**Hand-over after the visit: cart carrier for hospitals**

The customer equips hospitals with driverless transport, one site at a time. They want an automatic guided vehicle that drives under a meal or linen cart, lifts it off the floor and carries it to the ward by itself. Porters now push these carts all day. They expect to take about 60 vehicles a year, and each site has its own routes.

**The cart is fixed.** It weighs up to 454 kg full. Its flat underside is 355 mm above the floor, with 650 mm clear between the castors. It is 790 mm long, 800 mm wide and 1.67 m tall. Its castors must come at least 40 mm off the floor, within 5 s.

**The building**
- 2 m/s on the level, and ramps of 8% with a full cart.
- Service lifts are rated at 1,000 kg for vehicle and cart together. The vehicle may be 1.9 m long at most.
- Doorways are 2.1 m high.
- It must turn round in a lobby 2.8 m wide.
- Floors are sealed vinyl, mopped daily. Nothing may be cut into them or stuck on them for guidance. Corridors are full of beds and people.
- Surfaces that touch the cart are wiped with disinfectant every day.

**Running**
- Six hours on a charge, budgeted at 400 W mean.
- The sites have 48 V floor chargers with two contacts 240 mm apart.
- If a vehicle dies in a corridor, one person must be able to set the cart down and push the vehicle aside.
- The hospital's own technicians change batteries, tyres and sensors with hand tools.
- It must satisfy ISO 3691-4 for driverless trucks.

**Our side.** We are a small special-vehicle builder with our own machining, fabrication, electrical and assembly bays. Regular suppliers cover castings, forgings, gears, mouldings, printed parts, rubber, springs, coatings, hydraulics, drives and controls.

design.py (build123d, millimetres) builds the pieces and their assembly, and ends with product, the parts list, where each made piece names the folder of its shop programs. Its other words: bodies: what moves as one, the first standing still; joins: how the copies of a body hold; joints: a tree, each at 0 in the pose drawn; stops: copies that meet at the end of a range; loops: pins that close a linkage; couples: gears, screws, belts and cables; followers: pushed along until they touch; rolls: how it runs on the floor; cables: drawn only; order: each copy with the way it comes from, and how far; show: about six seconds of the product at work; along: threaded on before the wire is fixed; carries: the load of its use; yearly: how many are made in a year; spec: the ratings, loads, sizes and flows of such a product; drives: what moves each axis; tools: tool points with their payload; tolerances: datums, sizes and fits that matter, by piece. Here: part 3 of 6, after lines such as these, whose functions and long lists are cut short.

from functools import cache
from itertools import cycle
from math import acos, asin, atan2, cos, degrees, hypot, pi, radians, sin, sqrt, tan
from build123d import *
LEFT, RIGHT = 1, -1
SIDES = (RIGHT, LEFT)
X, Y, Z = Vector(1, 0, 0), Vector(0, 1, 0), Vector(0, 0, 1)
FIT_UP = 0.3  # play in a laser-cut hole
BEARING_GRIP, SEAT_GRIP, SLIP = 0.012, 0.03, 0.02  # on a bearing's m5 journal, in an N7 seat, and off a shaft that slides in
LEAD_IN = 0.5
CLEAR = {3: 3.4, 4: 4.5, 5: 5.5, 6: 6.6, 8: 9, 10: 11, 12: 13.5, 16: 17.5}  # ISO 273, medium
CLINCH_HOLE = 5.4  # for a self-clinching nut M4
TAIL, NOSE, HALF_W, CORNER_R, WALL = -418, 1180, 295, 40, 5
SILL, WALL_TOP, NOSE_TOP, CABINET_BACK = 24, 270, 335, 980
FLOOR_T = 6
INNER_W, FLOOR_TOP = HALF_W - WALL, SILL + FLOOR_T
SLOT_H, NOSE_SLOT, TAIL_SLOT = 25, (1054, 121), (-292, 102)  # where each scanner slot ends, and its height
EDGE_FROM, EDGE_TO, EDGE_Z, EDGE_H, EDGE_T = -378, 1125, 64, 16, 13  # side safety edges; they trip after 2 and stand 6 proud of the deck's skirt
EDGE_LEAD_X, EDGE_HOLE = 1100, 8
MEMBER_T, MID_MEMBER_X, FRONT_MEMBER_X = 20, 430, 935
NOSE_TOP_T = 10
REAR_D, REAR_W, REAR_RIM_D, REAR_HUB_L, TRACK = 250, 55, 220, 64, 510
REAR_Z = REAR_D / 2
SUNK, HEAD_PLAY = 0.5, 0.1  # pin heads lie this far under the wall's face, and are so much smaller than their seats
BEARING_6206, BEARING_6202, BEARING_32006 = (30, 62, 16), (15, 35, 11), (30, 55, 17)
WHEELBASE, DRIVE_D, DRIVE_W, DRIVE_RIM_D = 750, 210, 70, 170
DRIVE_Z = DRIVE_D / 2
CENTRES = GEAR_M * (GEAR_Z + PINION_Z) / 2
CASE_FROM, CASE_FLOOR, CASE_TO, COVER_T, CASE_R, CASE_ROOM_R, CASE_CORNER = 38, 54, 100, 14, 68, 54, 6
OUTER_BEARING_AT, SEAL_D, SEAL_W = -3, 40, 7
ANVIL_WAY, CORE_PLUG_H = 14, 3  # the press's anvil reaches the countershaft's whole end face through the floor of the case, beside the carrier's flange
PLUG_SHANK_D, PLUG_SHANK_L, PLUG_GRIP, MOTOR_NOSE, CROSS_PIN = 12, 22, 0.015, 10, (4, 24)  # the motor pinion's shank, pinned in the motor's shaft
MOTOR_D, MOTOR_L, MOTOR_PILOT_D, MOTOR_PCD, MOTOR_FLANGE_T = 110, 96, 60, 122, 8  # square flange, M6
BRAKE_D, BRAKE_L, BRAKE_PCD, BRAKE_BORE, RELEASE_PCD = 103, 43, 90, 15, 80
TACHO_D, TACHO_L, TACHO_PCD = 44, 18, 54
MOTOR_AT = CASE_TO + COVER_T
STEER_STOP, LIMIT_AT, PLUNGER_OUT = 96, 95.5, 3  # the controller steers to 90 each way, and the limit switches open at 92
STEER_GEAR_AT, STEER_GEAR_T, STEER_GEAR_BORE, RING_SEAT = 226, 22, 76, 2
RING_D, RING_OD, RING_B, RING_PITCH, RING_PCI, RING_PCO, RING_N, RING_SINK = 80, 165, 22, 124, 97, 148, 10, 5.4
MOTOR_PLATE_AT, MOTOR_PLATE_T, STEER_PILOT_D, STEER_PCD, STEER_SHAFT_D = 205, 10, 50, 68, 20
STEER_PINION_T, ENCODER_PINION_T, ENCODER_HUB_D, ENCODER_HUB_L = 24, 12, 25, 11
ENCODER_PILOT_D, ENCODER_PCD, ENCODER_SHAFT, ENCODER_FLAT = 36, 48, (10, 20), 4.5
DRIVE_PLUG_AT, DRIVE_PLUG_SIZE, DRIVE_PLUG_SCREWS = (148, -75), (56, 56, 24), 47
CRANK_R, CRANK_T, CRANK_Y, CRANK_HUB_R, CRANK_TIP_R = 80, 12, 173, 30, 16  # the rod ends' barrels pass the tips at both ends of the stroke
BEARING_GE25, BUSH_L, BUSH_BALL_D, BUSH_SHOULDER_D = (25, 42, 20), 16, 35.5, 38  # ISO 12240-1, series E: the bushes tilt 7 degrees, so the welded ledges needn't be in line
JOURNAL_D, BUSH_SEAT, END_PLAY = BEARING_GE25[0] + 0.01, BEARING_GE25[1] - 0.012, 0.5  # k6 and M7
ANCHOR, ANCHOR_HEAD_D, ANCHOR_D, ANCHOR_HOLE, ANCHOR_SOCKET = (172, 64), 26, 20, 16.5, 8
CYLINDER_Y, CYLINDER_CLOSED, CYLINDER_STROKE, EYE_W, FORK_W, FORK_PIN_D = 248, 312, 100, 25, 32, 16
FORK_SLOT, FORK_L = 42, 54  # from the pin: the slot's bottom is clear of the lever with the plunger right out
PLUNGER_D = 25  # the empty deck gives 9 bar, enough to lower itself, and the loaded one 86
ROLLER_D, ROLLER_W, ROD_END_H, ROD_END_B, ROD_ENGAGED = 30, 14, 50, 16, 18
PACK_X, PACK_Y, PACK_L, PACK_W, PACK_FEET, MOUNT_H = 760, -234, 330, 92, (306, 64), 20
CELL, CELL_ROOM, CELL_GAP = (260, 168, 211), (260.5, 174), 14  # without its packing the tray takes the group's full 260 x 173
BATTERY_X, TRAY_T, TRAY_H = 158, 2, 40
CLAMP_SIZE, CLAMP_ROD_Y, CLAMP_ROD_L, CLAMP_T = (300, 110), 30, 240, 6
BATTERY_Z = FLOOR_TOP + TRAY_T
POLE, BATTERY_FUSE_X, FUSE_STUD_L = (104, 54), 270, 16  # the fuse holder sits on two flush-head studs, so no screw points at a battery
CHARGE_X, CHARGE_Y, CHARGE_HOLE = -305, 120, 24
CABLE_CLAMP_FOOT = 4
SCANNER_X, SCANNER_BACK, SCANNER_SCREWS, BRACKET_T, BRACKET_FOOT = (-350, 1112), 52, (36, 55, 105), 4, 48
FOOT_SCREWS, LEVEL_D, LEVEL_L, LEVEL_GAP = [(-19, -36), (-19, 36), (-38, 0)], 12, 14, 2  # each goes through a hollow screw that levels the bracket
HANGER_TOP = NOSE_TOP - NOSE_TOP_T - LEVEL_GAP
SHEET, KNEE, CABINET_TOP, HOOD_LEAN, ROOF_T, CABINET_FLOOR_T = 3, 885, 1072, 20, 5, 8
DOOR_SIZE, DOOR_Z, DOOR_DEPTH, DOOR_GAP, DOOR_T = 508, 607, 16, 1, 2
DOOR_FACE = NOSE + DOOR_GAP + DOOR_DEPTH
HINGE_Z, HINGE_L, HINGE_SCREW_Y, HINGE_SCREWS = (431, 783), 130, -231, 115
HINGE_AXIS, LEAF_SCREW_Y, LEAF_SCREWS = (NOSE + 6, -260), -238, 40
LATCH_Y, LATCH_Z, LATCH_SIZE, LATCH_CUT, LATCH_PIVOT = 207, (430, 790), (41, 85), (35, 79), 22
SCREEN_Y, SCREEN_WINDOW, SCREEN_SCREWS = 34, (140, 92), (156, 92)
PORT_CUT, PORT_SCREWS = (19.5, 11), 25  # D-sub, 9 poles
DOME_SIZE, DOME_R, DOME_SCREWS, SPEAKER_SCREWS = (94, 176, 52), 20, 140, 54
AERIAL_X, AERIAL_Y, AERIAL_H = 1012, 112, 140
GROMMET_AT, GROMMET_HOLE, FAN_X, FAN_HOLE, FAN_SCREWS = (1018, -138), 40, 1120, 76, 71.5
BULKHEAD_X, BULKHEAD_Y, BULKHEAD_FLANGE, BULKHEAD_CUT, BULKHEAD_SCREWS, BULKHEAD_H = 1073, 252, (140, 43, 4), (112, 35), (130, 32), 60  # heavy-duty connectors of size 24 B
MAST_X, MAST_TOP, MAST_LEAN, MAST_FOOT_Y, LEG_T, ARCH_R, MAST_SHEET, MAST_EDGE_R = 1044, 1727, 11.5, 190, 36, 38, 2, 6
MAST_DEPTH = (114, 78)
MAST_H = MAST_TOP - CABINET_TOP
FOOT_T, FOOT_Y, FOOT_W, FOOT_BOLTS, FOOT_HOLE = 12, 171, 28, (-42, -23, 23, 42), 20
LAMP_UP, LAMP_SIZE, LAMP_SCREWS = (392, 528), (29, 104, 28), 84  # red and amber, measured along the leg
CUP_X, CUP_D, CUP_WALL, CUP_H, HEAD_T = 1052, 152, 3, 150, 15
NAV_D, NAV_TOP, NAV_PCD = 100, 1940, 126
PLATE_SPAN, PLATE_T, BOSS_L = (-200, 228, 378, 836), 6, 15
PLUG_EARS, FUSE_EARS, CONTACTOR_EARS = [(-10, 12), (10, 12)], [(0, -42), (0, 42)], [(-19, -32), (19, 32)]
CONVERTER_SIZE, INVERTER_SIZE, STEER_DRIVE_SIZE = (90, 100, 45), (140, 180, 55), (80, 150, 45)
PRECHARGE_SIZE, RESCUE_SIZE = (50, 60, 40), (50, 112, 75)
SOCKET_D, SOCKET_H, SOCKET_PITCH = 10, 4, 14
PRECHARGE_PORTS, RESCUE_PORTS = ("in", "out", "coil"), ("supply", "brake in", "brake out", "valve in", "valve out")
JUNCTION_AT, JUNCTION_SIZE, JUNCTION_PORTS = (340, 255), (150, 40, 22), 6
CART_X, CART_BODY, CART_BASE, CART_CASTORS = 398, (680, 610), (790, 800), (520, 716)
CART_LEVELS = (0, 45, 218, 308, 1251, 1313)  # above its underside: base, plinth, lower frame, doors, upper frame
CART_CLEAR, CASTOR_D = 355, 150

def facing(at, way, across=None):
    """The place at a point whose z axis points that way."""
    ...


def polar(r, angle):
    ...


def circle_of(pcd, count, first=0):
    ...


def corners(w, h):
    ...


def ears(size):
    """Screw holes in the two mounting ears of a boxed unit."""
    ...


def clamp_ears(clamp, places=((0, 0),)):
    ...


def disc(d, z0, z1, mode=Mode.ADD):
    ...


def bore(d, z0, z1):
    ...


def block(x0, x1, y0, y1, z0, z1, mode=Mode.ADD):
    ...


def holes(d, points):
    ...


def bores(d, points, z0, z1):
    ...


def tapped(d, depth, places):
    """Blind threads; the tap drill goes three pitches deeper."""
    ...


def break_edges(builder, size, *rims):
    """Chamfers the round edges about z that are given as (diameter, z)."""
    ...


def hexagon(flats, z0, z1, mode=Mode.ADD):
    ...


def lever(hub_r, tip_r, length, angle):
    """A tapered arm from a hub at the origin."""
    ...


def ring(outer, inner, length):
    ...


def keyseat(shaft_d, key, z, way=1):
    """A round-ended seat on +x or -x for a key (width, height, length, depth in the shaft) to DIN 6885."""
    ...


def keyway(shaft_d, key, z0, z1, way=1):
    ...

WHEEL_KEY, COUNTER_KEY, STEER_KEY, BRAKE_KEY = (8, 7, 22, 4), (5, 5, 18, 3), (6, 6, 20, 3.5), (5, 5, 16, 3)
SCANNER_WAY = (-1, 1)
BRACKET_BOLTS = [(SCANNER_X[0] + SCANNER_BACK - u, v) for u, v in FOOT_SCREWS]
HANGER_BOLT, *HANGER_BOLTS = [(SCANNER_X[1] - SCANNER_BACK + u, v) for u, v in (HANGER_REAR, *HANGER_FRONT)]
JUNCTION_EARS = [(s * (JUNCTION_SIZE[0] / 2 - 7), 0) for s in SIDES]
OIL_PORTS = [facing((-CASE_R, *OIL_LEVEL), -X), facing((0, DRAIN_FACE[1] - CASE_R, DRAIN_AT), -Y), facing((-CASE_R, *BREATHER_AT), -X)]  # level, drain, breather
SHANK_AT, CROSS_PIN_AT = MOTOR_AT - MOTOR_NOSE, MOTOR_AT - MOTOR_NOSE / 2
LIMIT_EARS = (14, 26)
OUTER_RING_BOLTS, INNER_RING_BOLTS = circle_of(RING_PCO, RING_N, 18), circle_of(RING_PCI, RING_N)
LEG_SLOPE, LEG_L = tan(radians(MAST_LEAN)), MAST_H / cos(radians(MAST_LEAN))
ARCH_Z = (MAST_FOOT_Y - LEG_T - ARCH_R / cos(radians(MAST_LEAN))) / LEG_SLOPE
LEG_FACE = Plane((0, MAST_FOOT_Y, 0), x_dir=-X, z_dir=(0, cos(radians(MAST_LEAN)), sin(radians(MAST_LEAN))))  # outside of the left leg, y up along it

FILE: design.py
def archway(grow):
    """The opening between the legs as seen from ahead, made larger all round."""
    with BuildSketch(Plane.YZ) as opening:
        with Locations((0, ARCH_Z)):
            Circle(ARCH_R + grow)
        shoulder = Vector(0, ARCH_Z) + Vector(polar(ARCH_R + grow, MAST_LEAN))
        heel = shoulder + Vector(polar(2 * MAST_H, MAST_LEAN - 90))
        Polygon((-heel.X, heel.Y), heel, shoulder, (-shoulder.X, shoulder.Y), align=None)
    return opening.sketch


def leg_room(inset):
    """The tapered room inside the left leg's channel, with its open side running far inward."""
    half = lambda s: (MAST_DEPTH[0] + (MAST_DEPTH[1] - MAST_DEPTH[0]) * s / LEG_L) / 2 - inset
    with BuildPart() as room:
        with BuildSketch(LEG_FACE.offset(-inset)):
            Polygon(*[(way * half(s), s) for way, s in ((-1, -50), (1, -50), (1, LEG_L + 50), (-1, LEG_L + 50))], align=None)
        extrude(amount=-MAST_FOOT_Y / 2)
        fillet(room.faces().sort_by(Axis(LEG_FACE.origin, LEG_FACE.z_dir))[-1].edges().sort_by(SortBy.LENGTH)[-2:], MAST_EDGE_R - inset)
    return room.part


def make_mast_leg():
    """A tapered channel. The flanges of the two legs meet above the arch."""
    with BuildPart() as leg:
        add(leg_room(0))
        add(leg_room(MAST_SHEET), mode=Mode.SUBTRACT)
        block(-MAST_FOOT_Y, MAST_FOOT_Y, 0, MAST_FOOT_Y, 0, MAST_H, Mode.INTERSECT)
        extrude(archway(0), MAST_FOOT_Y, both=True, mode=Mode.SUBTRACT)
        with Locations(LEG_FACE.location):  # the ends of the web are cut square
            for start, end in ((-LEG_T, MAST_EDGE_R * LEG_SLOPE), (LEG_L - 0.1, LEG_L + LEG_T)):
                block(-MAST_FOOT_Y, MAST_FOOT_Y, start, end, -MAST_EDGE_R, 1, Mode.SUBTRACT)
        with Locations(*[LEG_FACE.location * Pos(0, up) for up in LAMP_UP]):
            bores(CLINCH_HOLE, [(0, s * LAMP_SCREWS / 2) for s in SIDES], -MAST_SHEET, 0)
            bore(10, -MAST_SHEET, 0)
    return leg.part


def make_mast_liner():
    """One strip, rolled round the arch, that closes both channels."""
    heel = Vector(MAST_FOOT_Y - LEG_T, 0)
    with BuildPart() as liner:
        extrude(archway(MAST_SHEET), MAST_FOOT_Y, both=True)
        extrude(archway(0), MAST_FOOT_Y, both=True, mode=Mode.SUBTRACT)
        with BuildSketch(Plane.YZ):
            toe = heel + Vector(polar(LEG_T, MAST_LEAN))
            Polygon((-toe.X, toe.Y), (-heel.X, 0), (heel.X, 0), (toe.X, toe.Y), (toe.X, MAST_H), (-toe.X, MAST_H), align=None)
        extrude(amount=MAST_FOOT_Y, both=True, mode=Mode.INTERSECT)
        with BuildSketch(Plane.XZ):
            foot, head = (depth / 2 - MAST_SHEET - FIT_UP for depth in MAST_DEPTH)
            Polygon((-foot, 0), (foot, 0), (head, MAST_H), (-head, MAST_H), align=None)
        extrude(amount=MAST_FOOT_Y, both=True, mode=Mode.INTERSECT)
    return liner.part


def make_mast_foot():
    with BuildPart() as foot:
        with BuildSketch():
            RectangleRounded(MAST_DEPTH[0] - 2 * MAST_SHEET - 1, FOOT_W, 4)
            holes(8, [(x, 0) for x in FOOT_BOLTS])
            holes(FOOT_HOLE, [(0, 0)])
        extrude(amount=FOOT_T)
    return foot.part


HEAD_D = CUP_D - 2 * CUP_WALL - 0.6
CUP_SCREWS = [Rot(0, 0, 60 + 120 * k) * facing((CUP_D / 2, 0, HEAD_T / 2), X) for k in range(3)]


def make_mast_head():
    with BuildPart() as head:
        disc(HEAD_D, 0, HEAD_T)
        bore(40, 0, HEAD_T)
        break_edges(head, 1, (HEAD_D, HEAD_T), (40, 0), (40, HEAD_T))
        bores(5, circle_of(NAV_PCD, 3), 0, HEAD_T)
        tapped(3, 14, CUP_SCREWS)
    return head.part


CUP_SINK = 6.8


def make_scanner_cup():
    with BuildPart() as cup:
        disc(CUP_D, 0, CUP_H)
        bore(CUP_D - 2 * CUP_WALL, 0, CUP_H)
        with Locations(*CUP_SCREWS):
            CounterSinkHole(CLEAR[3] / 2, CUP_SINK / 2, 2 * CUP_WALL, counter_sink_angle=90)
    return cup.part


def make_cup_ring():
    return ring(CUP_D, NAV_D + 3, CUP_WALL)


# Standard parts

def socket_screw(d, length, head_d, head_h, key, round_head):
    with BuildPart() as screw:
        disc(d, -length, 0)
        if round_head:
            with BuildSketch(Plane.XZ):
                with BuildLine():
                    Polyline((0.4 * d, head_h), (0, head_h), (0, 0), (head_d / 2, 0), (head_d / 2, 0.15 * head_h))
                    RadiusArc((head_d / 2, 0.15 * head_h), (0.4 * d, head_h), -d)
                make_face()
            revolve(axis=Axis.Z)
        else:
            disc(head_d, 0, head_h)
            break_edges(screw, d / 10, (head_d, head_h))
        break_edges(screw, min(0.12 * d, 0.6), (d, -length))
        hexagon(key, 0.45 * head_h, head_h, Mode.SUBTRACT)
    return screw.part


@cache
def make_cap_screw(d, length):  # ISO 4762
    head, key = {3: (5.5, 2.5), 4: (7, 3), 5: (8.5, 4), 6: (10, 5), 8: (13, 6), 10: (16, 8), 12: (18, 10)}[d]
    return socket_screw(d, length, head, d, key, False)


@cache
def make_button_screw(d, length):  # ISO 7380
    head, key = {3: (5.7, 2), 4: (7.6, 2.5), 5: (9.5, 3), 6: (10.5, 4), 8: (14, 5), 10: (17.5, 6)}[d]
    return socket_screw(d, length, head, 0.55 * d, key, True)


def make_sunk_screw(d, length):  # ISO 10642
    head_r, key = 1.12 * d, {3: 2, 6: 4, 8: 5}[d]
    with BuildPart() as screw:
        disc(d, -length, 0)
        with Locations((0, 0, (d / 2 - head_r) / 2)):
            Cone(d / 2, head_r, head_r - d / 2)
        hexagon(key, -0.4 * d, 0, Mode.SUBTRACT)
    return screw.part


def make_tapping_screw(length):  # ISO 7049 ST4.2
    with BuildPart() as screw:
        disc(8, 0, 3.1)
        break_edges(screw, 1.2, (8, 3.1))
        disc(4.2, 3.4 - length, 0)
        with Locations((0, 0, 1.7 - length)):
            Cone(0.4, 2.1, 3.4)
        for w, h in ((2.2, 0.5), (0.5, 2.2)):
            block(-w, w, -h, h, 1.5, 4, Mode.SUBTRACT)
    return screw.part


def make_set_screw(d, length):  # ISO 4026
    with BuildPart() as screw:
        disc(d, -length, 0)
        break_edges(screw, 0.6, (d, -length))
        hexagon(d / 2, -2.5, 0, Mode.SUBTRACT)
    return screw.part


def make_nut(d, flats, height, collar=0):
    with BuildPart() as nut:
        hexagon(flats, 0, height)
        if collar:
            disc(0.94 * flats, height, height + collar)
        bore(d, 0, height + collar)
    return nut.part


def make_lock_nut(d):  # ISO 7040
    return make_nut(d, *{4: (7, 3.2, 1.8), 6: (10, 5.2, 1.8), 10: (16, 8.4, 3), 12: (18, 10.8, 3.6), 16: (24, 14.8, 4.8), 20: (30, 18, 6)}[d])


def make_clinch_nut():  # M4
    with BuildPart() as nut:
        disc(7.9, 0, 2)
        disc(CLINCH_HOLE, -0.9, 0)
        bore(4, -0.9, 2)
    return nut.part


def make_clinch_stud(length):  # M4, with its flush head on z = 0
    with BuildPart() as stud:
        disc(4, 0, length)
        disc(4.08, 0, 2)  # head and ribs that are pressed into the sheet, drawn plain
        break_edges(stud, 0.5, (4, length))
    return stud.part


def make_levelling_screw(length):  # M12 x 1
    with BuildPart() as screw:
        disc(LEVEL_D, 0, length - 3)
        break_edges(screw, 0.5, (LEVEL_D, 0))
        hexagon(13, length - 3, length)
        bore(CLEAR[6], 0, length)
    return screw.part


def make_spring_pin():  # ISO 8752, as fitted
    d, length = CROSS_PIN
    with BuildPart() as pin:
        disc(d, -length / 2, length / 2)
        break_edges(pin, 0.4, (d, -length / 2), (d, length / 2))
        bore(0.6 * d, -length / 2, length / 2)
        block(-0.24, 0.24, -d, 0, -length / 2, length / 2, Mode.SUBTRACT)
    return pin.part


def make_oil_plug():  # DIN 908 M10 x 1
    with BuildPart() as plug:
        disc(14, 0, 3)
        disc(8.4, -1.5, 0)
        disc(10, -8, -1.5)
        break_edges(plug, 0.5, (14, 3), (10, -8))
        hexagon(5, -2, 3, Mode.SUBTRACT)
    return plug.part


def make_core_plug():  # a steel cup, open toward z = 0; 0.15 oversize until it is pressed in, and drawn as fitted
    d, wall = ANVIL_WAY + SEAT_GRIP, 0.75
    with BuildPart() as plug:
        disc(d, 0, CORE_PLUG_H)
        bore(d - 2 * wall, 0, CORE_PLUG_H - wall)
        break_edges(plug, LEAD_IN, (d, CORE_PLUG_H))
    return plug.part


def make_breather():  # M10 x 1
    with BuildPart() as plug:
        hexagon(14, 0, 5)
        disc(12, 5, 11)
        disc(8.4, -1.5, 0)
        disc(10, -8, -1.5)
        break_edges(plug, 0.5, (12, 11), (10, -8))
        bore(4, -8, 8)
        bores(2, [facing((0, 0, 7), X)], -6, 6)
    return plug.part


def make_dowel(d, length):  # ISO 2338, m6
    with BuildPart() as pin:
        disc(d, 0, length)
        break_edges(pin, d / 10, (d, 0), (d, length))
    return pin.part


def make_stud(d, length):
    with BuildPart() as stud:
        disc(d, -length, 0)
    return stud.part


def make_key(key):  # DIN 6885 A, lying as in its seat
    with BuildPart() as part:
        with BuildSketch(Plane.YZ):
            SlotOverall(key[2] - 0.1, key[0], rotation=90)
        extrude(amount=key[1])
    return part.part


def make_e_clip():  # DIN 6799 12
    with BuildPart() as clip:
        add(ring(23, 12, 1.3))
        block(0, 12, -5.2, 5.2, 0, 1.3, Mode.SUBTRACT)
    return clip.part


def make_standoff(d, flats, height):
    with BuildPart() as post:
        hexagon(flats, 0, height)
        disc(d, -PLATE_T, 0)
        bore(d, height - 2 * d - 2, height)
    return post.part


def make_ball_bearing(size, inner):
    """One ring of a sealed ball bearing; balls and seals are drawn with the outer ring."""
    d, outer, width = size
    parting = d + 0.32 * (outer - d)
    with BuildPart() as part:
        add(ring(parting, d, width) if inner else ring(outer, parting + 0.1, width))
        break_edges(part, 0.4, *[(d if inner else outer, z) for z in (0, width)])
        if not inner:
            for z in (0, width - 0.5):
                bore(d + 0.7 * (outer - d), z, z + 0.5)
    return part.part


def make_taper_bearing(inner):
    """32006, with the outer ring's back on z = 0; the rollers are drawn as one cone with the inner ring."""
    d, outer, width = BEARING_32006
    track = [(23, 0), (26.6, 13)]
    with BuildPart() as part:
        with BuildSketch(Plane.XZ):
            cone = [(d / 2, 0.8), (d / 2 + 0.8, 0), (19, 0), (19, 1.5), (23.35, 1.5), (26.55, 13), (22, 14.5), (22, width), (d / 2 + 1, width), (d / 2, width - 1)]
            Polygon(*(cone if inner else [track[0], (outer / 2 - 1, 0), (outer / 2, 1), (outer / 2, 13), track[1]]), align=None)
        revolve(axis=Axis.Z)
    return part.part


def make_shaft_seal():  # DIN 3760 A 40 x 55 x 7
    with BuildPart() as seal:
        add(ring(BEARING_32006[1], SEAL_D, SEAL_W))
        bore(SEAL_D + 2, 0, SEAL_W - 2)
        add(Pos(0, 0, 2) * ring(BEARING_32006[1] - 4, SEAL_D + 5, SEAL_W), mode=Mode.SUBTRACT)
    return seal.part


def make_steering_ring(inner):
    """One ring of the crossed roller bearing; the rollers are drawn as a ridge on the inner ring."""
    p, h, c = RING_PITCH / 2, 6.2, RING_B / 2
    with BuildPart() as part:
        with BuildSketch(Plane.XZ):
            if inner:
                Polygon((RING_D / 2, 0), (p - 0.25, 0), (p - 0.25, c - h), (p, c - h), (p + h, c), (p, c + h), (p - 0.25, c + h), (p - 0.25, RING_B), (RING_D / 2, RING_B), align=None)
            else:
                Polygon((p + 0.25, 0), (RING_OD / 2, 0), (RING_OD / 2, RING_B), (p + 0.25, RING_B), (p + 0.25, c + h), (p + 0.25 + h, c), (p + 0.25, c - h), align=None)
        revolve(axis=Axis.Z)
        break_edges(part, 1, *[(RING_D if inner else RING_OD, z) for z in (0, RING_B)])
        bores(5 if inner else CLEAR[5], INNER_RING_BOLTS if inner else OUTER_RING_BOLTS, 0, RING_B)
        if not inner:
            bores(9.5, OUTER_RING_BOLTS, RING_B - RING_SINK, RING_B)
    return part.part


def make_spherical_bush(inner):
    """One ring of a spherical plain bearing, about its centre."""
    d, outer, width = BEARING_GE25
    with BuildPart() as part:
        if inner:
            Sphere(BUSH_BALL_D / 2 - 0.02)
            disc(outer, -width / 2, width / 2, Mode.INTERSECT)
            bore(d, -width, width)
        else:
            disc(outer, -BUSH_L / 2, BUSH_L / 2)
            Sphere(BUSH_BALL_D / 2, mode=Mode.SUBTRACT)
        break_edges(part, 0.6, *[(d, s * width / 2) if inner else (outer, s * BUSH_L / 2) for s in SIDES])
    return part.part


def make_rod_end():
    """Eye about z, shank along +x."""
    with BuildPart() as eye:
        disc(30, -6, 6)
        with Locations(facing((0, 0, 0), X, Y)):
            disc(12, 10, 26)
            disc(17.5, 26, ROD_END_H)
            hexagon(19, ROD_END_H - 6.5, ROD_END_H)
            bore(12, ROD_END_H - 22, ROD_END_H)
        Sphere(11.15, mode=Mode.SUBTRACT)
    return eye.part


def make_rod_end_ball():
    with BuildPart() as ball:
        Sphere(11.1)
        disc(30, -ROD_END_B / 2, ROD_END_B / 2, Mode.INTERSECT)
        bore(12, -ROD_END_B, ROD_END_B)
    return ball.part


def make_roller_stud():  # KR30; its shoulder is z = 0 and the thread points to -z
    with BuildPart() as stud:
        disc(12, -25, 0)
        disc(16, 0, ROLLER_W + 1.2)
        for z in (0, ROLLER_W - 0.4):
            disc(23, z, z + 1.6)
        hexagon(6, ROLLER_W - 4, ROLLER_W + 1.2, Mode.SUBTRACT)
    return stud.part


def make_roller():
    with BuildPart() as roller:
        disc(ROLLER_D, 0.6, ROLLER_W + 0.6)
        bore(16.05, 0, ROLLER_W + 1)
        bore(23.2, 0, 1.7)
        bore(23.2, ROLLER_W - 0.5, ROLLER_W + 1)
    return roller.part


def make_fork_pin():
    with BuildPart() as pin:
        disc(22, 0, 3)
        disc(FORK_PIN_D - 0.05, -FORK_W - 4.5, 0)
        add(Pos(0, 0, -FORK_W - 1.65) * ring(FORK_PIN_D, 12, 1.35), mode=Mode.SUBTRACT)
        break_edges(pin, 0.8, (FORK_PIN_D - 0.05, -FORK_W - 4.5))
    return pin.part


def make_rubber_mount():
    with BuildPart() as mount:
        disc(20, 0, MOUNT_H)
        disc(6, -TRAY_T - FLOOR_T, 0)
        bore(6, MOUNT_H - 8, MOUNT_H)
    return mount.part


def make_grommet(hole, wall, lip, way):
    with BuildPart() as grommet:
        disc(hole, 0, wall)
        for z in (-lip, wall):
            disc(hole + 2 * lip, z, z + lip)
        bore(way, -lip, wall + lip)
    return grommet.part


def make_lead_bush():
    with BuildPart() as bush:
        disc(EDGE_HOLE, -WALL, 0)
        disc(EDGE_HOLE + 3, 0, 1.5)
        bore(EDGE_HOLE - 2, -WALL, 1.5)
    return bush.part


def make_cable_clamp(width, height, lift):  # its halves and lining are drawn as one
    """The cables run through it along x."""
    with BuildPart() as clamp:
        block(-7, 7, -width / 2 - 14, width / 2 + 14, 0, CABLE_CLAMP_FOOT)
        block(-7, 7, -width / 2 - 3, width / 2 + 3, 0, lift + height + 3)
        block(-7, 7, -width / 2, width / 2, lift, lift + height, Mode.SUBTRACT)
        bores(CLEAR[5], clamp_ears((width, height, lift)), 0, CABLE_CLAMP_FOOT)
    return clamp.part


LUG_T, LUG_L, LUG_D = 2, 32, 8


def make_cable_lug():  # DIN 46235, its barrel along +x
    with BuildPart() as lug:
        with BuildSketch():
            lever(9, LUG_D / 2, LUG_L / 2, 0)
            holes(10.5, [(0, 0)])
        extrude(amount=LUG_T)
        with Locations(facing((0, 0, LUG_D / 2), X)):
            disc(LUG_D, LUG_L / 2 - 2, LUG_L)
    return lug.part


# Wheels, motors and hydraulics

def make_rear_wheel():
    with BuildPart() as wheel:
        disc(REAR_RIM_D, -REAR_W / 2, REAR_W / 2)
        for s in SIDES:
            bore(REAR_RIM_D - 16, s * 5, s * REAR_W)
        disc(80, 1 - REAR_HUB_L / 2, REAR_HUB_L / 2 - 1)
        bore(54, -REAR_HUB_L, REAR_HUB_L)
        for s in SIDES:
            bore(BEARING_6206[1] - SEAT_GRIP, s * (REAR_HUB_L / 2 - BEARING_6206[2]), s * REAR_HUB_L)
        bores(34, circle_of(142, 6), -5, 5)
    return wheel.part


def make_tyre(d, rim_d, width):
    with BuildPart() as tyre:
        disc(d, -width / 2, width / 2)
        fillet(tyre.edges().filter_by(GeomType.CIRCLE), 6)
        bore(rim_d, -width, width)
    return tyre.part


MOTOR_BOX = (26, 84, 20, 72)  # terminal box: half width, top, and its ends along the motor


def make_traction_motor():
    with BuildPart() as motor:
        with BuildSketch():
            Rectangle(MOTOR_D, MOTOR_D)
            Circle(CASE_R, mode=Mode.INTERSECT)
            holes(CLEAR[6], circle_of(MOTOR_PCD, 4, 45))
        extrude(amount=MOTOR_FLANGE_T)
        disc(MOTOR_D - 1, 0, MOTOR_L)
        disc(MOTOR_PILOT_D - 0.02, -2.5, 0)
        block(-MOTOR_BOX[0], MOTOR_BOX[0], MOTOR_D / 2 - 10, *MOTOR_BOX[1:])
        bore(66, 18, MOTOR_L - 18)
        bore(25.05, -2.5, MOTOR_L)
        bores(5, circle_of(BRAKE_PCD, 3, 90), MOTOR_L - 14, MOTOR_L)
    return motor.part


BRAKE_KEY_AT = MOTOR_L + 10


def make_traction_rotor():
    with BuildPart() as rotor:
        disc(25, -MOTOR_NOSE, MOTOR_L)
        disc(64, 18.2, MOTOR_L - 18.2)
        disc(BRAKE_BORE, MOTOR_L, MOTOR_L + 22)
        disc(8, MOTOR_L, MOTOR_L + BRAKE_L + TACHO_L - 4)
        bore(PLUG_SHANK_D, -MOTOR_NOSE, PLUG_SHANK_L + 2 - MOTOR_NOSE)
        bores(CROSS_PIN[0], [facing((0, 0, CROSS_PIN_AT - MOTOR_AT), X)], -CROSS_PIN[1], CROSS_PIN[1])
        keyseat(BRAKE_BORE, BRAKE_KEY, BRAKE_KEY_AT)
    return rotor.part


def make_brake():
    """Coil body with its armature plate, on three sleeves; two screws in its back draw the plate off by hand."""
    with BuildPart() as brake:
        disc(BRAKE_D, 8.2, BRAKE_L)
        add(Pos(0, 0, 14) * ring(BRAKE_D, BRAKE_D - 6, 1), mode=Mode.SUBTRACT)
        bore(32, 0, BRAKE_L)
        with Locations(*circle_of(BRAKE_PCD, 3, 90)):
            disc(9, 0, 9)
            bore(CLEAR[5], 0, BRAKE_L)
            bore(10, BRAKE_L - 5, BRAKE_L)
        with Locations(*circle_of(RELEASE_PCD, 2)):
            hexagon(10, BRAKE_L, BRAKE_L + 8)
        bores(3, circle_of(TACHO_PCD, 2), BRAKE_L - 8, BRAKE_L)
    return brake.part


def make_brake_disc():
    with BuildPart() as rotor:
        disc(78, 0.1, 8.1)
        disc(28, 0.1, 20)
        bore(BRAKE_BORE, 0, 20)
        keyway(BRAKE_BORE, BRAKE_KEY, 0, 20)
    return rotor.part


def make_traction_encoder():
    with BuildPart() as encoder:
        with BuildSketch():
            SlotOverall(TACHO_PCD + 8, 12)
        extrude(amount=2)
        disc(TACHO_D, 0, TACHO_L)
        bore(8.2, 0, TACHO_L - 2)
        bores(CLEAR[3], circle_of(TACHO_PCD, 2), 0, 2)
    return encoder.part


STEER_MOTOR_L, STEER_SOCKETS = 155, (-125, -100)
STEER_PINION_AT = STEER_GEAR_AT - 1


def make_steering_motor():
    """Its flange is z = 0: planetary gearbox, servo motor and terminal box hang below."""
    with BuildPart() as motor:
        disc(80, -72, 0)
        disc(76, -STEER_MOTOR_L, -72)
        disc(STEER_PILOT_D - SLIP, 0, 4)
        block(30, 50, -22, 22, -140, -85)
        with Locations(*[facing((50, 0, z), X) for z in STEER_SOCKETS]):
            disc(20, 0, 8)
        bore(25.05, -30, 4)
        bore(34, -26, -6)
        bores(6, circle_of(STEER_PCD, 4, 45), -12, 0)
    return motor.part


STEER_KEY_AT = STEER_PINION_AT - MOTOR_PLATE_AT + STEER_PINION_T / 2 - 0.5


def make_steering_shaft():
    shoulder = STEER_PINION_AT - MOTOR_PLATE_AT
    with BuildPart() as shaft:
        disc(25, -29, shoulder)
        disc(33.5, -25.9, -6.1)
        disc(STEER_SHAFT_D, shoulder, shoulder + STEER_PINION_T - 0.5)
        bore(6, shoulder + 5, shoulder + STEER_PINION_T)
        keyseat(STEER_SHAFT_D, STEER_KEY, STEER_KEY_AT)
    return shaft.part


ENCODER_L = 50
ENCODER_PINION_AT = STEER_GEAR_AT + 1


def make_steering_encoder():
    with BuildPart() as encoder:
        disc(58, -ENCODER_L, 0)
        disc(ENCODER_PILOT_D - SLIP, 0, 10)
        disc(12, -ENCODER_L - 10, -ENCODER_L)  # M12 plug
        bore(10.05, -12, 10)
        bore(16, -10, -2)
        bores(4, circle_of(ENCODER_PCD, 3), -8, 0)
    return encoder.part


def make_encoder_shaft():
    d, length = ENCODER_SHAFT
    with BuildPart() as shaft:
        disc(d - SLIP, -11, 10 + length)
        block(ENCODER_FLAT, d, -d, d, 12, 10 + length, Mode.SUBTRACT)
        disc(15.5, -9.9, -2.1)
    return shaft.part


def make_limit_switch():
    """A flat limit switch; its plunger stands at the origin and points down."""
    with BuildPart() as switch:
        block(-6, 32, -5.5, 5.5, -6, 0)
        bore(8.1, -6, -1)
        bores(CLEAR[3], [(x, 0) for x in LIMIT_EARS], -6, 0)
    return switch.part


def make_limit_plunger():
    with BuildPart() as plunger:
        with Locations((0, 0, -PLUNGER_OUT)):
            Sphere(6)
        disc(8, -12, -2.6, Mode.INTERSECT)
    return plunger.part


TUBE_FROM, TUBE_TO, PISTON_FROM, PISTON_L, PORT_AT, PORT_H = 24, 239, 42, 32, 52, 46


def make_cylinder_barrel():
    """Eye about y at the origin, rod along +x, oil elbow on top."""
    with BuildPart() as barrel:
        with Locations(facing((0, 0, 0), X)):
            disc(42, TUBE_FROM, TUBE_TO)
            bore(32, PISTON_FROM, PISTON_FROM + PISTON_L + CYLINDER_STROKE)
            bore(PLUNGER_D + 0.05, PISTON_FROM, TUBE_TO)
        with Locations(facing((0, 0, 0), Y, X)):
            disc(40, -EYE_W / 2, EYE_W / 2)
            block(0, TUBE_FROM, -14, 14, -EYE_W / 2, EYE_W / 2)
            bore(ANCHOR_D, -EYE_W, EYE_W)
        with Locations((PORT_AT, 0, 0)):
            disc(22, 17, PORT_H + 9)
        with Locations(facing((PORT_AT, 0, PORT_H), X)):
            disc(17, 0, 36)
    return barrel.part

def make_cylinder_rod():
    """Plunger and fork, with the fork's pin about y at the origin; oil passes the guide collar on its inner end."""
    piston = PISTON_FROM - CYLINDER_CLOSED
    with BuildPart() as rod:
        with Locations(facing((0, 0, 0), Y, X)):
            disc(FORK_W, -FORK_W / 2, FORK_W / 2)
            block(-FORK_L, 0, -FORK_W / 2, FORK_W / 2, -FORK_W / 2, FORK_W / 2)
            block(-FORK_SLOT, FORK_W, -FORK_W, FORK_W, -CRANK_T / 2 - END_PLAY, CRANK_T / 2 + END_PLAY, Mode.SUBTRACT)
            bore(FORK_PIN_D, -FORK_W, FORK_W)
        with Locations(facing((0, 0, 0), X)):
            disc(31.95, piston, piston + PISTON_L)
            with Locations(*circle_of(32, 3)):
                bore(5, piston, piston + PISTON_L)
            disc(PLUNGER_D, piston, -FORK_L)
    return rod.part


PACK_AXIS, PACK_BLOCK = 54, (-15, 35)


def make_power_pack():
    """Tank at the back, manifold with the valves, motor in front, on one foot plate."""
    with BuildPart() as pack:
        block(-PACK_L / 2 + 2, PACK_L / 2 - 2, 2 - PACK_W / 2, PACK_W / 2 - 2, 0, 4)
        block(*PACK_BLOCK, 2 - PACK_W / 2, PACK_W / 2 - 2, 4, 2 * PACK_AXIS - 6)
        with Locations(facing((0, 0, PACK_AXIS), X)):
            disc(PACK_W, -140, PACK_BLOCK[0])
            disc(80, PACK_BLOCK[1], 140)
        with Locations((10, -22)):  # lowering valve
            disc(34, PACK_AXIS, 145)
        with Locations((10, 16)):  # pressure port, G1/4
            disc(20, PACK_AXIS, 130)
        with Locations(facing((10, 16, 120), -X)):
            disc(17, 0, 34)
        with Locations((-100, -18)):  # filler
            disc(26, PACK_AXIS, 112)
        with Locations((115, -14), (115, 14)):  # motor terminals
            disc(10, PACK_AXIS, 104)
        bores(CLEAR[6], corners(*PACK_FEET), 0, 4)
    return pack.part


# Electrics

POLE_H = 10


def make_battery():
    length, width, height = CELL
    with BuildPart() as battery:
        block(-length / 2, length / 2, -width / 2, width / 2, 0, height)
        fillet(battery.edges(), 4)
        for s in SIDES:  # a handle across a recess at each end of the lid
            block(s * 60, s * 110, -30, 30, height - 22, height, Mode.SUBTRACT)
            block(s * 78, s * 92, -30, 30, height - 6, height)
        with Locations(*[(s * POLE[0], POLE[1]) for s in SIDES]):
            disc(18, height, height + POLE_H)
    return battery.part


SCANNER_PLUGS = [facing((-20, side * 51, 110), side * Y) for side in SIDES]


def make_scanner_body():
    """A safety scanner hung head down; its scan plane is z = 0 and it looks along +x."""
    y, low, high = SCANNER_SCREWS
    with BuildPart() as body:
        block(-SCANNER_BACK, SCANNER_BACK, -51, 51, 20, 132)
        fillet(body.edges().filter_by(Axis.Z).group_by(Axis.X)[-1], 30)
        bores(5, [facing((-SCANNER_BACK, s * y, z), X) for s in SIDES for z in (low, high)], 0, 10)
        with Locations(*SCANNER_PLUGS):
            disc(15, 0, 10)
    return body.part


def make_scanner_window():
    with BuildPart() as hood:
        with Locations((0, 0, -8)):
            Cone(38, 47, 56)
    return hood.part


NAV_FOOT, NAV_NECK = 6, CUP_H - HEAD_T - 2


def make_navigation_scanner():
    with BuildPart() as scanner:
        disc(NAV_PCD + 14, 0, NAV_FOOT)
        disc(NAV_D + 8, 0, NAV_NECK)
        bores(CLEAR[5], circle_of(NAV_PCD, 3), 0, NAV_FOOT)
    return scanner.part


def make_navigation_window():
    top = NAV_TOP - MAST_TOP - HEAD_T
    with BuildPart() as head:
        disc(NAV_D, NAV_NECK, top)
        break_edges(head, 2, (NAV_D, top))
        bores(12, [facing((0, side * NAV_D / 2, top - 20), side * Y) for side in SIDES], -2, 0)
    return head.part


def make_lamp():
    width, length, height = LAMP_SIZE
    with BuildPart() as lamp:
        with BuildSketch(Plane.YZ) as side:
            Polygon((-length / 2, 0), (length / 2, 0), (length / 2 - 4, height), (4 - length / 2, height), align=None)
            fillet(side.vertices().group_by(Axis.Y)[-1], 18)
        extrude(amount=width / 2, both=True)
        fillet([e for e in lamp.edges() if e.center().Z > 1 and abs(e.center().X) > 1], 7)
        with BuildSketch():
            RectangleRounded(width + 2, length + 2, 3)
        extrude(amount=8)
        with Locations(*[(0, s * LAMP_SCREWS / 2) for s in SIDES]):
            bore(CLEAR[4], 0, height)
            bore(8.2, 13, height)
    return lamp.part


def panel_part(d, collar_d, collar_h, depth):
    """A threaded barrel behind a collar that seats on z = 0."""
    disc(d, -depth, 0)
    disc(collar_d, 0, collar_h)


STOP_DEPTH, BUTTON_DEPTH = 42, 36


def make_stop_body():
    with BuildPart() as body:
        panel_part(22, 30, 10, STOP_DEPTH)
        disc(24, 10, 20)
    return body.part


def make_stop_head():
    with BuildPart() as head:
        disc(30, 20, 28)
        disc(40, 28, 36)
        break_edges(head, 3, (40, 36))
    return head.part


def make_reset_button():
    with BuildPart() as button:
        panel_part(22, 30, 3, BUTTON_DEPTH)
        break_edges(button, 1.5, (30, 3))
        add(Pos(0, 0, 1.5) * ring(19, 17, 2), mode=Mode.SUBTRACT)
    return button.part


def make_key_switch():
    with BuildPart() as switch:
        panel_part(22, 29, 5, BUTTON_DEPTH)
        break_edges(switch, 1.5, (29, 5))
        block(-5, 5, -1, 1, 0, 5, Mode.SUBTRACT)
    return switch.part


def make_pendant_socket():
    with BuildPart() as socket:
        panel_part(22, 30, 3, BUTTON_DEPTH)
        disc(26, 3, 22)
        bore(20, 10, 22)
        bores(1.5, circle_of(12, 7), 4, 10)
    return socket.part


def make_service_port():  # D-sub, 9 poles
    with BuildPart() as port:
        with BuildSketch():
            RectangleRounded(31, 12.5, 1)
            holes(3.2, circle_of(PORT_SCREWS, 2))
        extrude(amount=1)
        with BuildSketch() as shell:
            Trapezoid(17, 8, 80, rotation=180)
            fillet(shell.vertices(), 2)
        extrude(amount=7)
        extrude(shell.sketch, -12)
        bores(1.2, [(2.77 * k / 2, 1.42 * (-1) ** k) for k in range(-4, 5)], 2, 7)
    return port.part


def make_pilot_light():
    with BuildPart() as light:
        panel_part(8, 11, 2, 18)
        break_edges(light, 1, (11, 2))
    return light.part


SENSOR_DEPTH = {18: 40, 30: 50}


def make_barrel_sensor(d, collar):
    with BuildPart() as sensor:
        panel_part(d, d + 4, collar, SENSOR_DEPTH[d])
        bore(d - 4, collar - 0.5, collar)
    return sensor.part


def make_aerial():
    with BuildPart() as aerial:
        panel_part(12, 16, 14, 16)
        with Locations((0, 0, (AERIAL_H + 14) / 2)):
            Cone(6, 3, AERIAL_H - 14)
    return aerial.part


def make_touch_screen():
    with BuildPart() as screen:
        block(-SCREEN_SCREWS[0] / 2 - 5, SCREEN_SCREWS[0] / 2 + 5, -SCREEN_SCREWS[1] / 2 - 7, SCREEN_SCREWS[1] / 2 + 7, -32, 0)
        block(1 - SCREEN_WINDOW[0] / 2, SCREEN_WINDOW[0] / 2 - 1, 1 - SCREEN_WINDOW[1] / 2, SCREEN_WINDOW[1] / 2 - 1, 0, 1.5)
        bores(4, corners(*SCREEN_SCREWS), -9, 0)
    return screen.part


def make_safety_edge():
    with BuildPart() as edge:
        block(EDGE_FROM, EDGE_TO, -EDGE_H / 2, EDGE_H / 2, 0, EDGE_T)
        fillet(edge.edges().group_by(Axis.Z)[-1], 4)
    return edge.part


def square_frame(size, screws, height):
    block(-size / 2, size / 2, -size / 2, size / 2, 0, height)
    bores(CLEAR[4], corners(screws, screws), 0, height)


def make_speaker():
    with BuildPart() as speaker:
        square_frame(SPEAKER_SCREWS + 10, SPEAKER_SCREWS, 3)
        with Locations((0, 0, -8)):
            Cone(16, 28, 16)
        disc(34, -30, -16)
        with Locations((0, 0, -4)):
            Cone(10, 27, 14, mode=Mode.SUBTRACT)
    return speaker.part


def make_fan():
    with BuildPart() as fan:
        square_frame(80, FAN_SCREWS, 25)
        bore(FAN_HOLE, 0, 25)
        disc(34, 0, 23)
        with PolarLocations(0, 4):
            block(0, 39, -2, 2, 0, 3)
    return fan.part


EAR_T, EAR = 3, 12


def socket_spot(size, k):
    """The sockets of a boxed unit stand in rows from its lower edge."""
    per_row = size[0] // SOCKET_PITCH - 1
    return SOCKET_PITCH * (k % per_row - (per_row - 1) / 2), EAR + 9 - size[1] / 2 + SOCKET_PITCH * (k // per_row)


def sockets(points, z):
    with Locations(*points):
        disc(SOCKET_D, z, z + SOCKET_H)
        bore(SOCKET_D - 2, z + SOCKET_H - 1, z + SOCKET_H)


def make_boxed_unit(size, ports, fins=0):
    """A controller on its base plate, with screw ears above and below and a socket for each port."""
    width, height, depth = size
    with BuildPart() as unit:
        block(-width / 2, width / 2, EAR - height / 2, height / 2 - EAR, 0, depth)
        fillet(unit.edges().group_by(Axis.Z)[-1], 2)
        block(-width / 2, width / 2, -height / 2, height / 2, 0, EAR_T)
        bores(CLEAR[4], ears(size), 0, EAR_T)
        if ports:
            sockets([socket_spot(size, k) for k in range(len(ports))], depth)
        if fins:
            with Locations((0, height / 5, depth)), GridLocations(width / (fins + 1), 1, fins, 1):
                Box(width / (fins + 1) / 2, height / 3, 16, mode=Mode.SUBTRACT)
    return unit.part


INVERTER_STUDS, STUD_H = [(x, -40) for x in (-52, -26, 0, 26, 52)], 10  # B-, B+, U, V, W
INVERTER_PORTS = {name: (20 * k - 30, -12) for k, name in enumerate(("CAN in", "CAN out", "speed", "STO"))}


def make_inverter():
    with BuildPart() as unit:
        add(make_boxed_unit(INVERTER_SIZE, (), 9))
        sockets(INVERTER_PORTS.values(), INVERTER_SIZE[2])
        with Locations(*INVERTER_STUDS):
            disc(16, INVERTER_SIZE[2], INVERTER_SIZE[2] + STUD_H)
    return unit.part


def make_rescue_unit():
    with BuildPart() as unit:
        add(make_boxed_unit(RESCUE_SIZE, RESCUE_PORTS))
        with Locations((0, 22, RESCUE_SIZE[2])):  # the key selector
            disc(29, 0, 8)
            block(-1, 1, -5, 5, 3, 8, Mode.SUBTRACT)
    return unit.part


def make_bulkhead():
    """Housing, insert and latched hood of a heavy-duty connector, drawn as one."""
    length, width, t = BULKHEAD_FLANGE
    with BuildPart() as plug:
        with BuildSketch():
            RectangleRounded(length, width, 4)
            holes(CLEAR[4], corners(*BULKHEAD_SCREWS))
        extrude(amount=t)
        for size, height in (((120, width), BULKHEAD_H), ((BULKHEAD_CUT[0] - 2, BULKHEAD_CUT[1] - 1), -NOSE_TOP_T)):
            with BuildSketch():
                RectangleRounded(*size, 4)
            extrude(amount=height)
    return plug.part


def make_drive_plug():
    length, width, height = DRIVE_PLUG_SIZE
    with BuildPart() as plug:
        block(-length / 2, length / 2, 10 - width / 2, width / 2 - 10, 0, height)
        fillet(plug.edges().filter_by(Axis.X).group_by(Axis.Z)[-1], 3)
        block(-8, 8, -width / 2, width / 2, 0, EAR_T)
        bores(CLEAR[4], circle_of(DRIVE_PLUG_SCREWS, 2, 90), 0, EAR_T)
    return plug.part


CONTACTOR_H, CONTACTOR_STUDS, FUSE_H, FUSE_STUDS, PLUG_H = 55, [(-13, 10), (13, 10)], 24, [(0, -24), (0, 24)], 22


def make_contactor():
    with BuildPart() as unit:
        block(-26, 26, -38, 38, 0, EAR_T)
        block(-24, 24, -25, 25, 0, CONTACTOR_H)
        with Locations(*CONTACTOR_STUDS):
            disc(14, CONTACTOR_H, CONTACTOR_H + STUD_H)
        bores(CLEAR[4], CONTACTOR_EARS, 0, EAR_T)
    return unit.part


def make_fuse_holder():
    with BuildPart() as unit:
        block(-15, 15, -48, 48, 0, EAR_T)
        block(-15, 15, -35, 35, 0, FUSE_H)
        block(-9, 9, -14, 14, FUSE_H, FUSE_H + 8)
        with Locations(*FUSE_STUDS):
            disc(14, FUSE_H, FUSE_H + STUD_H)
        bores(CLEAR[4], FUSE_EARS, 0, EAR_T)
    return unit.part


def make_battery_plug():
    with BuildPart() as plug:
        block(-24, 24, -50, 50, 0, PLUG_H)
        fillet(plug.edges().filter_by(Axis.Y), 4)
        bores(CLEAR[4], PLUG_EARS, 0, PLUG_H)
    return plug.part


JUNCTION_PORT_X = [(k - (JUNCTION_PORTS - 1) / 2) * 20 for k in range(JUNCTION_PORTS)]


def make_junction_box():
    length, width, height = JUNCTION_SIZE
    with BuildPart() as box:
        block(-length / 2, length / 2, -width / 2, width / 2, 0, 5)
        block(13 - length / 2, length / 2 - 13, -width / 2, width / 2, 0, height)
        bores(CLEAR[5], JUNCTION_EARS, 0, 5)
    return box.part


# Door fittings; their origin lies on the hinge's pin or the latch's spindle

KNUCKLE_D, KNUCKLE_L, LEAF_T = 9, 70, 4


def make_hinge_leaf():
    back, y = NOSE - HINGE_AXIS[0], LEAF_SCREW_Y - HINGE_AXIS[1]
    with BuildPart() as leaf:
        block(back, back + LEAF_T, 0, y + 12, -HINGE_L / 2, HINGE_L / 2)
        disc(KNUCKLE_D, -HINGE_L / 2, HINGE_L / 2)
        block(back, KNUCKLE_D, -KNUCKLE_D, 7, -KNUCKLE_L / 2 - 0.2, KNUCKLE_L / 2 + 0.2, Mode.SUBTRACT)
        disc(5, -HINGE_L / 2, HINGE_L / 2)
        bores(CLEAR[4], [facing((back, y, s * LEAF_SCREWS / 2), X) for s in SIDES], 0, LEAF_T)
    return leaf.part


def make_hinge_strap():
    face, y = DOOR_FACE - DOOR_T - HINGE_AXIS[0], HINGE_SCREW_Y - HINGE_AXIS[1]
    with BuildPart() as strap:
        disc(KNUCKLE_D, -KNUCKLE_L / 2, KNUCKLE_L / 2)
        block(-1.7, 2, 0, 15, -KNUCKLE_L / 2, KNUCKLE_L / 2)
        block(0, face, 11, 15, -KNUCKLE_L / 2, KNUCKLE_L / 2)
        block(face - 6, face, 11, y + 7, -HINGE_L / 2, HINGE_L / 2)
        bore(5.1, -HINGE_L, HINGE_L)
        bores(4, [facing((face, y, s * HINGE_SCREWS / 2), -X) for s in SIDES], 0, 6)
        bores(9, [facing((face, LEAF_SCREW_Y - HINGE_AXIS[1], s * LEAF_SCREWS / 2), -X) for s in SIDES], 0, 6)
    return strap.part


PAWL_BACK, PAWL_T = NOSE - SHEET - DOOR_FACE, 6


def make_latch_body():
    with BuildPart() as body:
        with BuildSketch():
            with Locations((0, -LATCH_PIVOT)):
                RectangleRounded(*LATCH_SIZE, 7)
        extrude(amount=2.5)
        for grow, top, deep in ((-0.3, 0, 12), (1, -DOOR_T, 1.5)):  # the second is the barb behind the door
            with BuildSketch(Plane.XY.offset(top)):
                with Locations((0, -LATCH_PIVOT)):
                    RectangleRounded(LATCH_CUT[0] + grow, LATCH_CUT[1] - 0.3 if grow < 0 else 30, 4)
            extrude(amount=-deep)
        disc(20, PAWL_BACK + 0.2, 0)
        bore(26.4, -4, 3)
        block(-12, 12, -LATCH_PIVOT - 33, -17, -1, 3, Mode.SUBTRACT)
        bore(10.1, PAWL_BACK, 0)
    return body.part


def make_latch_knob():
    with BuildPart() as knob:
        disc(26, -3.9, 3)
        disc(10, PAWL_BACK, 0)
        block(-3, 3, -3, 3, PAWL_BACK - PAWL_T, PAWL_BACK)
        for s in SIDES:
            block(s * 2.5, s * 13, -13, 13, -1, 3, Mode.SUBTRACT)
    return knob.part


def make_latch_pawl():
    """The ramp on its leading edge draws the door onto the gasket."""
    with BuildPart() as pawl:
        with BuildSketch(Plane.XY.offset(PAWL_BACK)):
            lever(11, 10, 25, 0)
            Rectangle(6, 6, mode=Mode.SUBTRACT)
        extrude(amount=-PAWL_T)
        with BuildSketch(Plane.YZ.offset(12)):
            Polygon((-2, PAWL_BACK), (12, PAWL_BACK - 5.5), (12, PAWL_BACK), align=None)
        extrude(amount=30, mode=Mode.SUBTRACT)
    return pawl.part


# The cart; its origin is the middle of its underside

CART_L, CART_W = CART_BODY
_, PLINTH_AT, LOWER_FRAME_AT, DOORS_AT, UPPER_FRAME_AT, CART_TOP = CART_LEVELS
CART_DOOR_X, CART_DOOR_W, CASTOR_TOP = (-190, 120), 205, 178


def make_cart_base():
    leg_y = CART_CASTORS[1] / 2
    with BuildPart() as base:
        with BuildSketch():
            RectangleRounded(CART_BASE[0] - 16, CART_BASE[1] - 16, 40)
        extrude(amount=PLINTH_AT)
        with Locations(*corners(*CART_CASTORS)):
            block(-48, 48, -25, 25, CASTOR_TOP + 14 - CART_CLEAR, 0)
        for side in SIDES:
            with Locations(facing((0, side * leg_y, -70), X)):
                disc(28, -CART_CASTORS[0] / 2, CART_CASTORS[0] / 2)
    return base.part


def make_cart_bumper():
    with BuildPart() as bumper:
        with BuildSketch(Plane.XY.offset(PLINTH_AT - 24)):
            RectangleRounded(*CART_BASE, 48)
            RectangleRounded(CART_BASE[0] - 16, CART_BASE[1] - 16, 40, mode=Mode.SUBTRACT)
        extrude(amount=24)
    return bumper.part


def make_cart_body():
    with BuildPart() as body:
        block(-CART_L / 2, CART_L / 2, -CART_W / 2, CART_W / 2, PLINTH_AT, CART_TOP)
        block(-CART_L, CART_L, 12 - CART_W / 2, CART_W / 2 - 12, PLINTH_AT, LOWER_FRAME_AT, Mode.SUBTRACT)
        block(10 - CART_L / 2, CART_L / 2 - 10, 10 - CART_W / 2, CART_W / 2 - 10, DOORS_AT, UPPER_FRAME_AT, Mode.SUBTRACT)
        for side in SIDES:
            block(-CART_L, CART_L, side * (CART_W / 2 - 16), side * CART_W, LOWER_FRAME_AT, CART_TOP, Mode.SUBTRACT)
            block(-CART_L / 2, CART_L / 2, side * (CART_W / 2 - 30), side * (CART_W / 2 - 16), LOWER_FRAME_AT - 10, CART_TOP)
            block(-CART_L / 2, CART_L / 2, side * (CART_W / 2 - 30), side * CART_W / 2, LOWER_FRAME_AT - 10, LOWER_FRAME_AT)
    return body.part


def make_cart_chiller():
    with BuildPart() as unit:
        block(6 - CART_L / 2, CART_L / 2 - 6, 12 - CART_W / 2, CART_W / 2 - 12, PLINTH_AT, LOWER_FRAME_AT - 10)
    return unit.part


def make_cart_frame():
    """The black door frame of one side, facing -y."""
    face = -CART_W / 2
    with BuildPart() as frame:
        block(-CART_L / 2, CART_L / 2, face, face + 16, LOWER_FRAME_AT, CART_TOP)
        for z0, z1 in ((LOWER_FRAME_AT, DOORS_AT - 25), (UPPER_FRAME_AT + 15, CART_TOP)):
            block(-CART_L / 2 - 8, CART_L / 2 + 8, face - 18, face, z0, z1)
    return frame.part


def make_cart_door():
    with BuildPart() as door:
        block(-CART_DOOR_W / 2, CART_DOOR_W / 2, -CART_W / 2 - 8, -CART_W / 2, DOORS_AT, UPPER_FRAME_AT)
    return door.part


def make_cart_handle():
    with BuildPart() as handle:
        disc(22, 595, 1115)
        with Locations(*[facing((0, 0, z), Y) for z in (620, 1090)]):
            disc(14, 0, 42)
    return handle.part


def make_cart_card_holder():
    with BuildPart() as holder:
        block(150, 310, 5 - CART_W / 2, 45 - CART_W / 2, CART_TOP, CART_TOP + 32)
    return holder.part


def make_castor_fork():
    with BuildPart() as fork:
        block(-42, 42, -25, 25, CASTOR_TOP - CASTOR_D / 2 - 12, CASTOR_TOP + 14 - CASTOR_D / 2)
        with BuildSketch(Plane.XZ):
            Polygon((-14, -14), (14, -14), (42, CASTOR_TOP - CASTOR_D / 2), (-42, CASTOR_TOP - CASTOR_D / 2), align=None)
        extrude(amount=23, both=True)
        block(-50, 50, -18, 18, -20, CASTOR_D / 2 + 8, Mode.SUBTRACT)
        with Locations(facing((0, 0, 0), Y)):
            disc(12, -23, 23)
    return fork.part


def make_castor_wheel():
    return make_tyre(CASTOR_D, 12, 34)



def side_view(y):
    """For plates drawn in x and z whose thickness runs from y toward -y."""
    return facing((0, y, 0), -Y, X)


def front_view(x, y=0, z=0):
    """For plates drawn in y and z whose thickness runs forward from x."""
    return facing((x, y, z), X, Y)


def spots(place, points, z=0, flipped=False):
    return [place * Pos(p[0], p[1], z) * Rot(180 * flipped, 0, 0) for p in map(tuple, points)]


def about_z(side):
    """The left one as drawn, the right one turned half round."""
    return Rot(0, 0, 0 if side == LEFT else 180)


HERE = Location()
WALL_FACE = HALF_W - SUNK
REAR_WHEELS = [facing((0, side * TRACK / 2, REAR_Z), side * Y) for side in SIDES]
REAR_BEARINGS = [wheel * Pos(0, 0, z) for wheel in REAR_WHEELS for z in (-REAR_HUB_L / 2, REAR_HUB_L / 2 - BEARING_6206[2])]
SCANNERS = [Pos(x, 0, slot[1]) * about_z(way) for x, slot, way in zip(SCANNER_X, (TAIL_SLOT, NOSE_SLOT), SCANNER_WAY)]
BRACKETS = [Pos(x - way * SCANNER_BACK, 0, z) * about_z(way) for x, way, z in zip(SCANNER_X, SCANNER_WAY, (FLOOR_TOP + LEVEL_GAP, HANGER_TOP))]
BRACKET_FEET = spots(HERE, BRACKET_BOLTS, FLOOR_TOP) + spots(HERE, [HANGER_BOLT], NOSE_TOP - NOSE_TOP_T, True)
DROP_FACE = MID_MEMBER_X + MEMBER_T
CHARGERS = [Pos(CHARGE_X, side * CHARGE_Y, SILL) for side in SIDES]
LUGS = [place * Pos(0, 0, FLOOR_T + 4 + 8.4) for place in CHARGERS]  # on washer and nut
BATTERIES = [Pos(BATTERY_X + i * (CELL[0] + CELL_GAP) / 2, side * CELL[1] / 2, BATTERY_Z) * about_z(side) for side in SIDES for i in SIDES]
BATTERY_TOP = BATTERY_Z + CELL[2]
BATTERY_FUSE = Pos(BATTERY_FUSE_X, 0, BATTERY_TOP + CLAMP_T)
PACK = Pos(PACK_X, PACK_Y, FLOOR_TOP + TRAY_T + MOUNT_H)
JUNCTION = Pos(*JUNCTION_AT, FLOOR_TOP)

STEERING = Pos(WHEELBASE, 0, 0)
AXLE = facing((WHEELBASE, 0, DRIVE_Z), Y, -X)  # y up, z along the wheel's axis
WHEEL_SHAFT, COUNTERSHAFT = AXLE * Rot(0, 0, 90), AXLE * Pos(0, CENTRES) * Rot(0, 0, 90)
TAPER_BEARINGS = [AXLE * Pos(0, 0, OUTER_BEARING_AT + BEARING_32006[2]) * Rot(180, 0, 0), AXLE * Pos(0, 0, CASE_FLOOR - BEARING_32006[2])]
COUNTER_BEARINGS = [COUNTERSHAFT * Pos(0, 0, z) for z in (CASE_FLOOR - BEARING_6202[2], CASE_TO)]
PLUGS = [AXLE * port * Pos(0, 0, 1) for port in OIL_PORTS]  # on their sealing rings
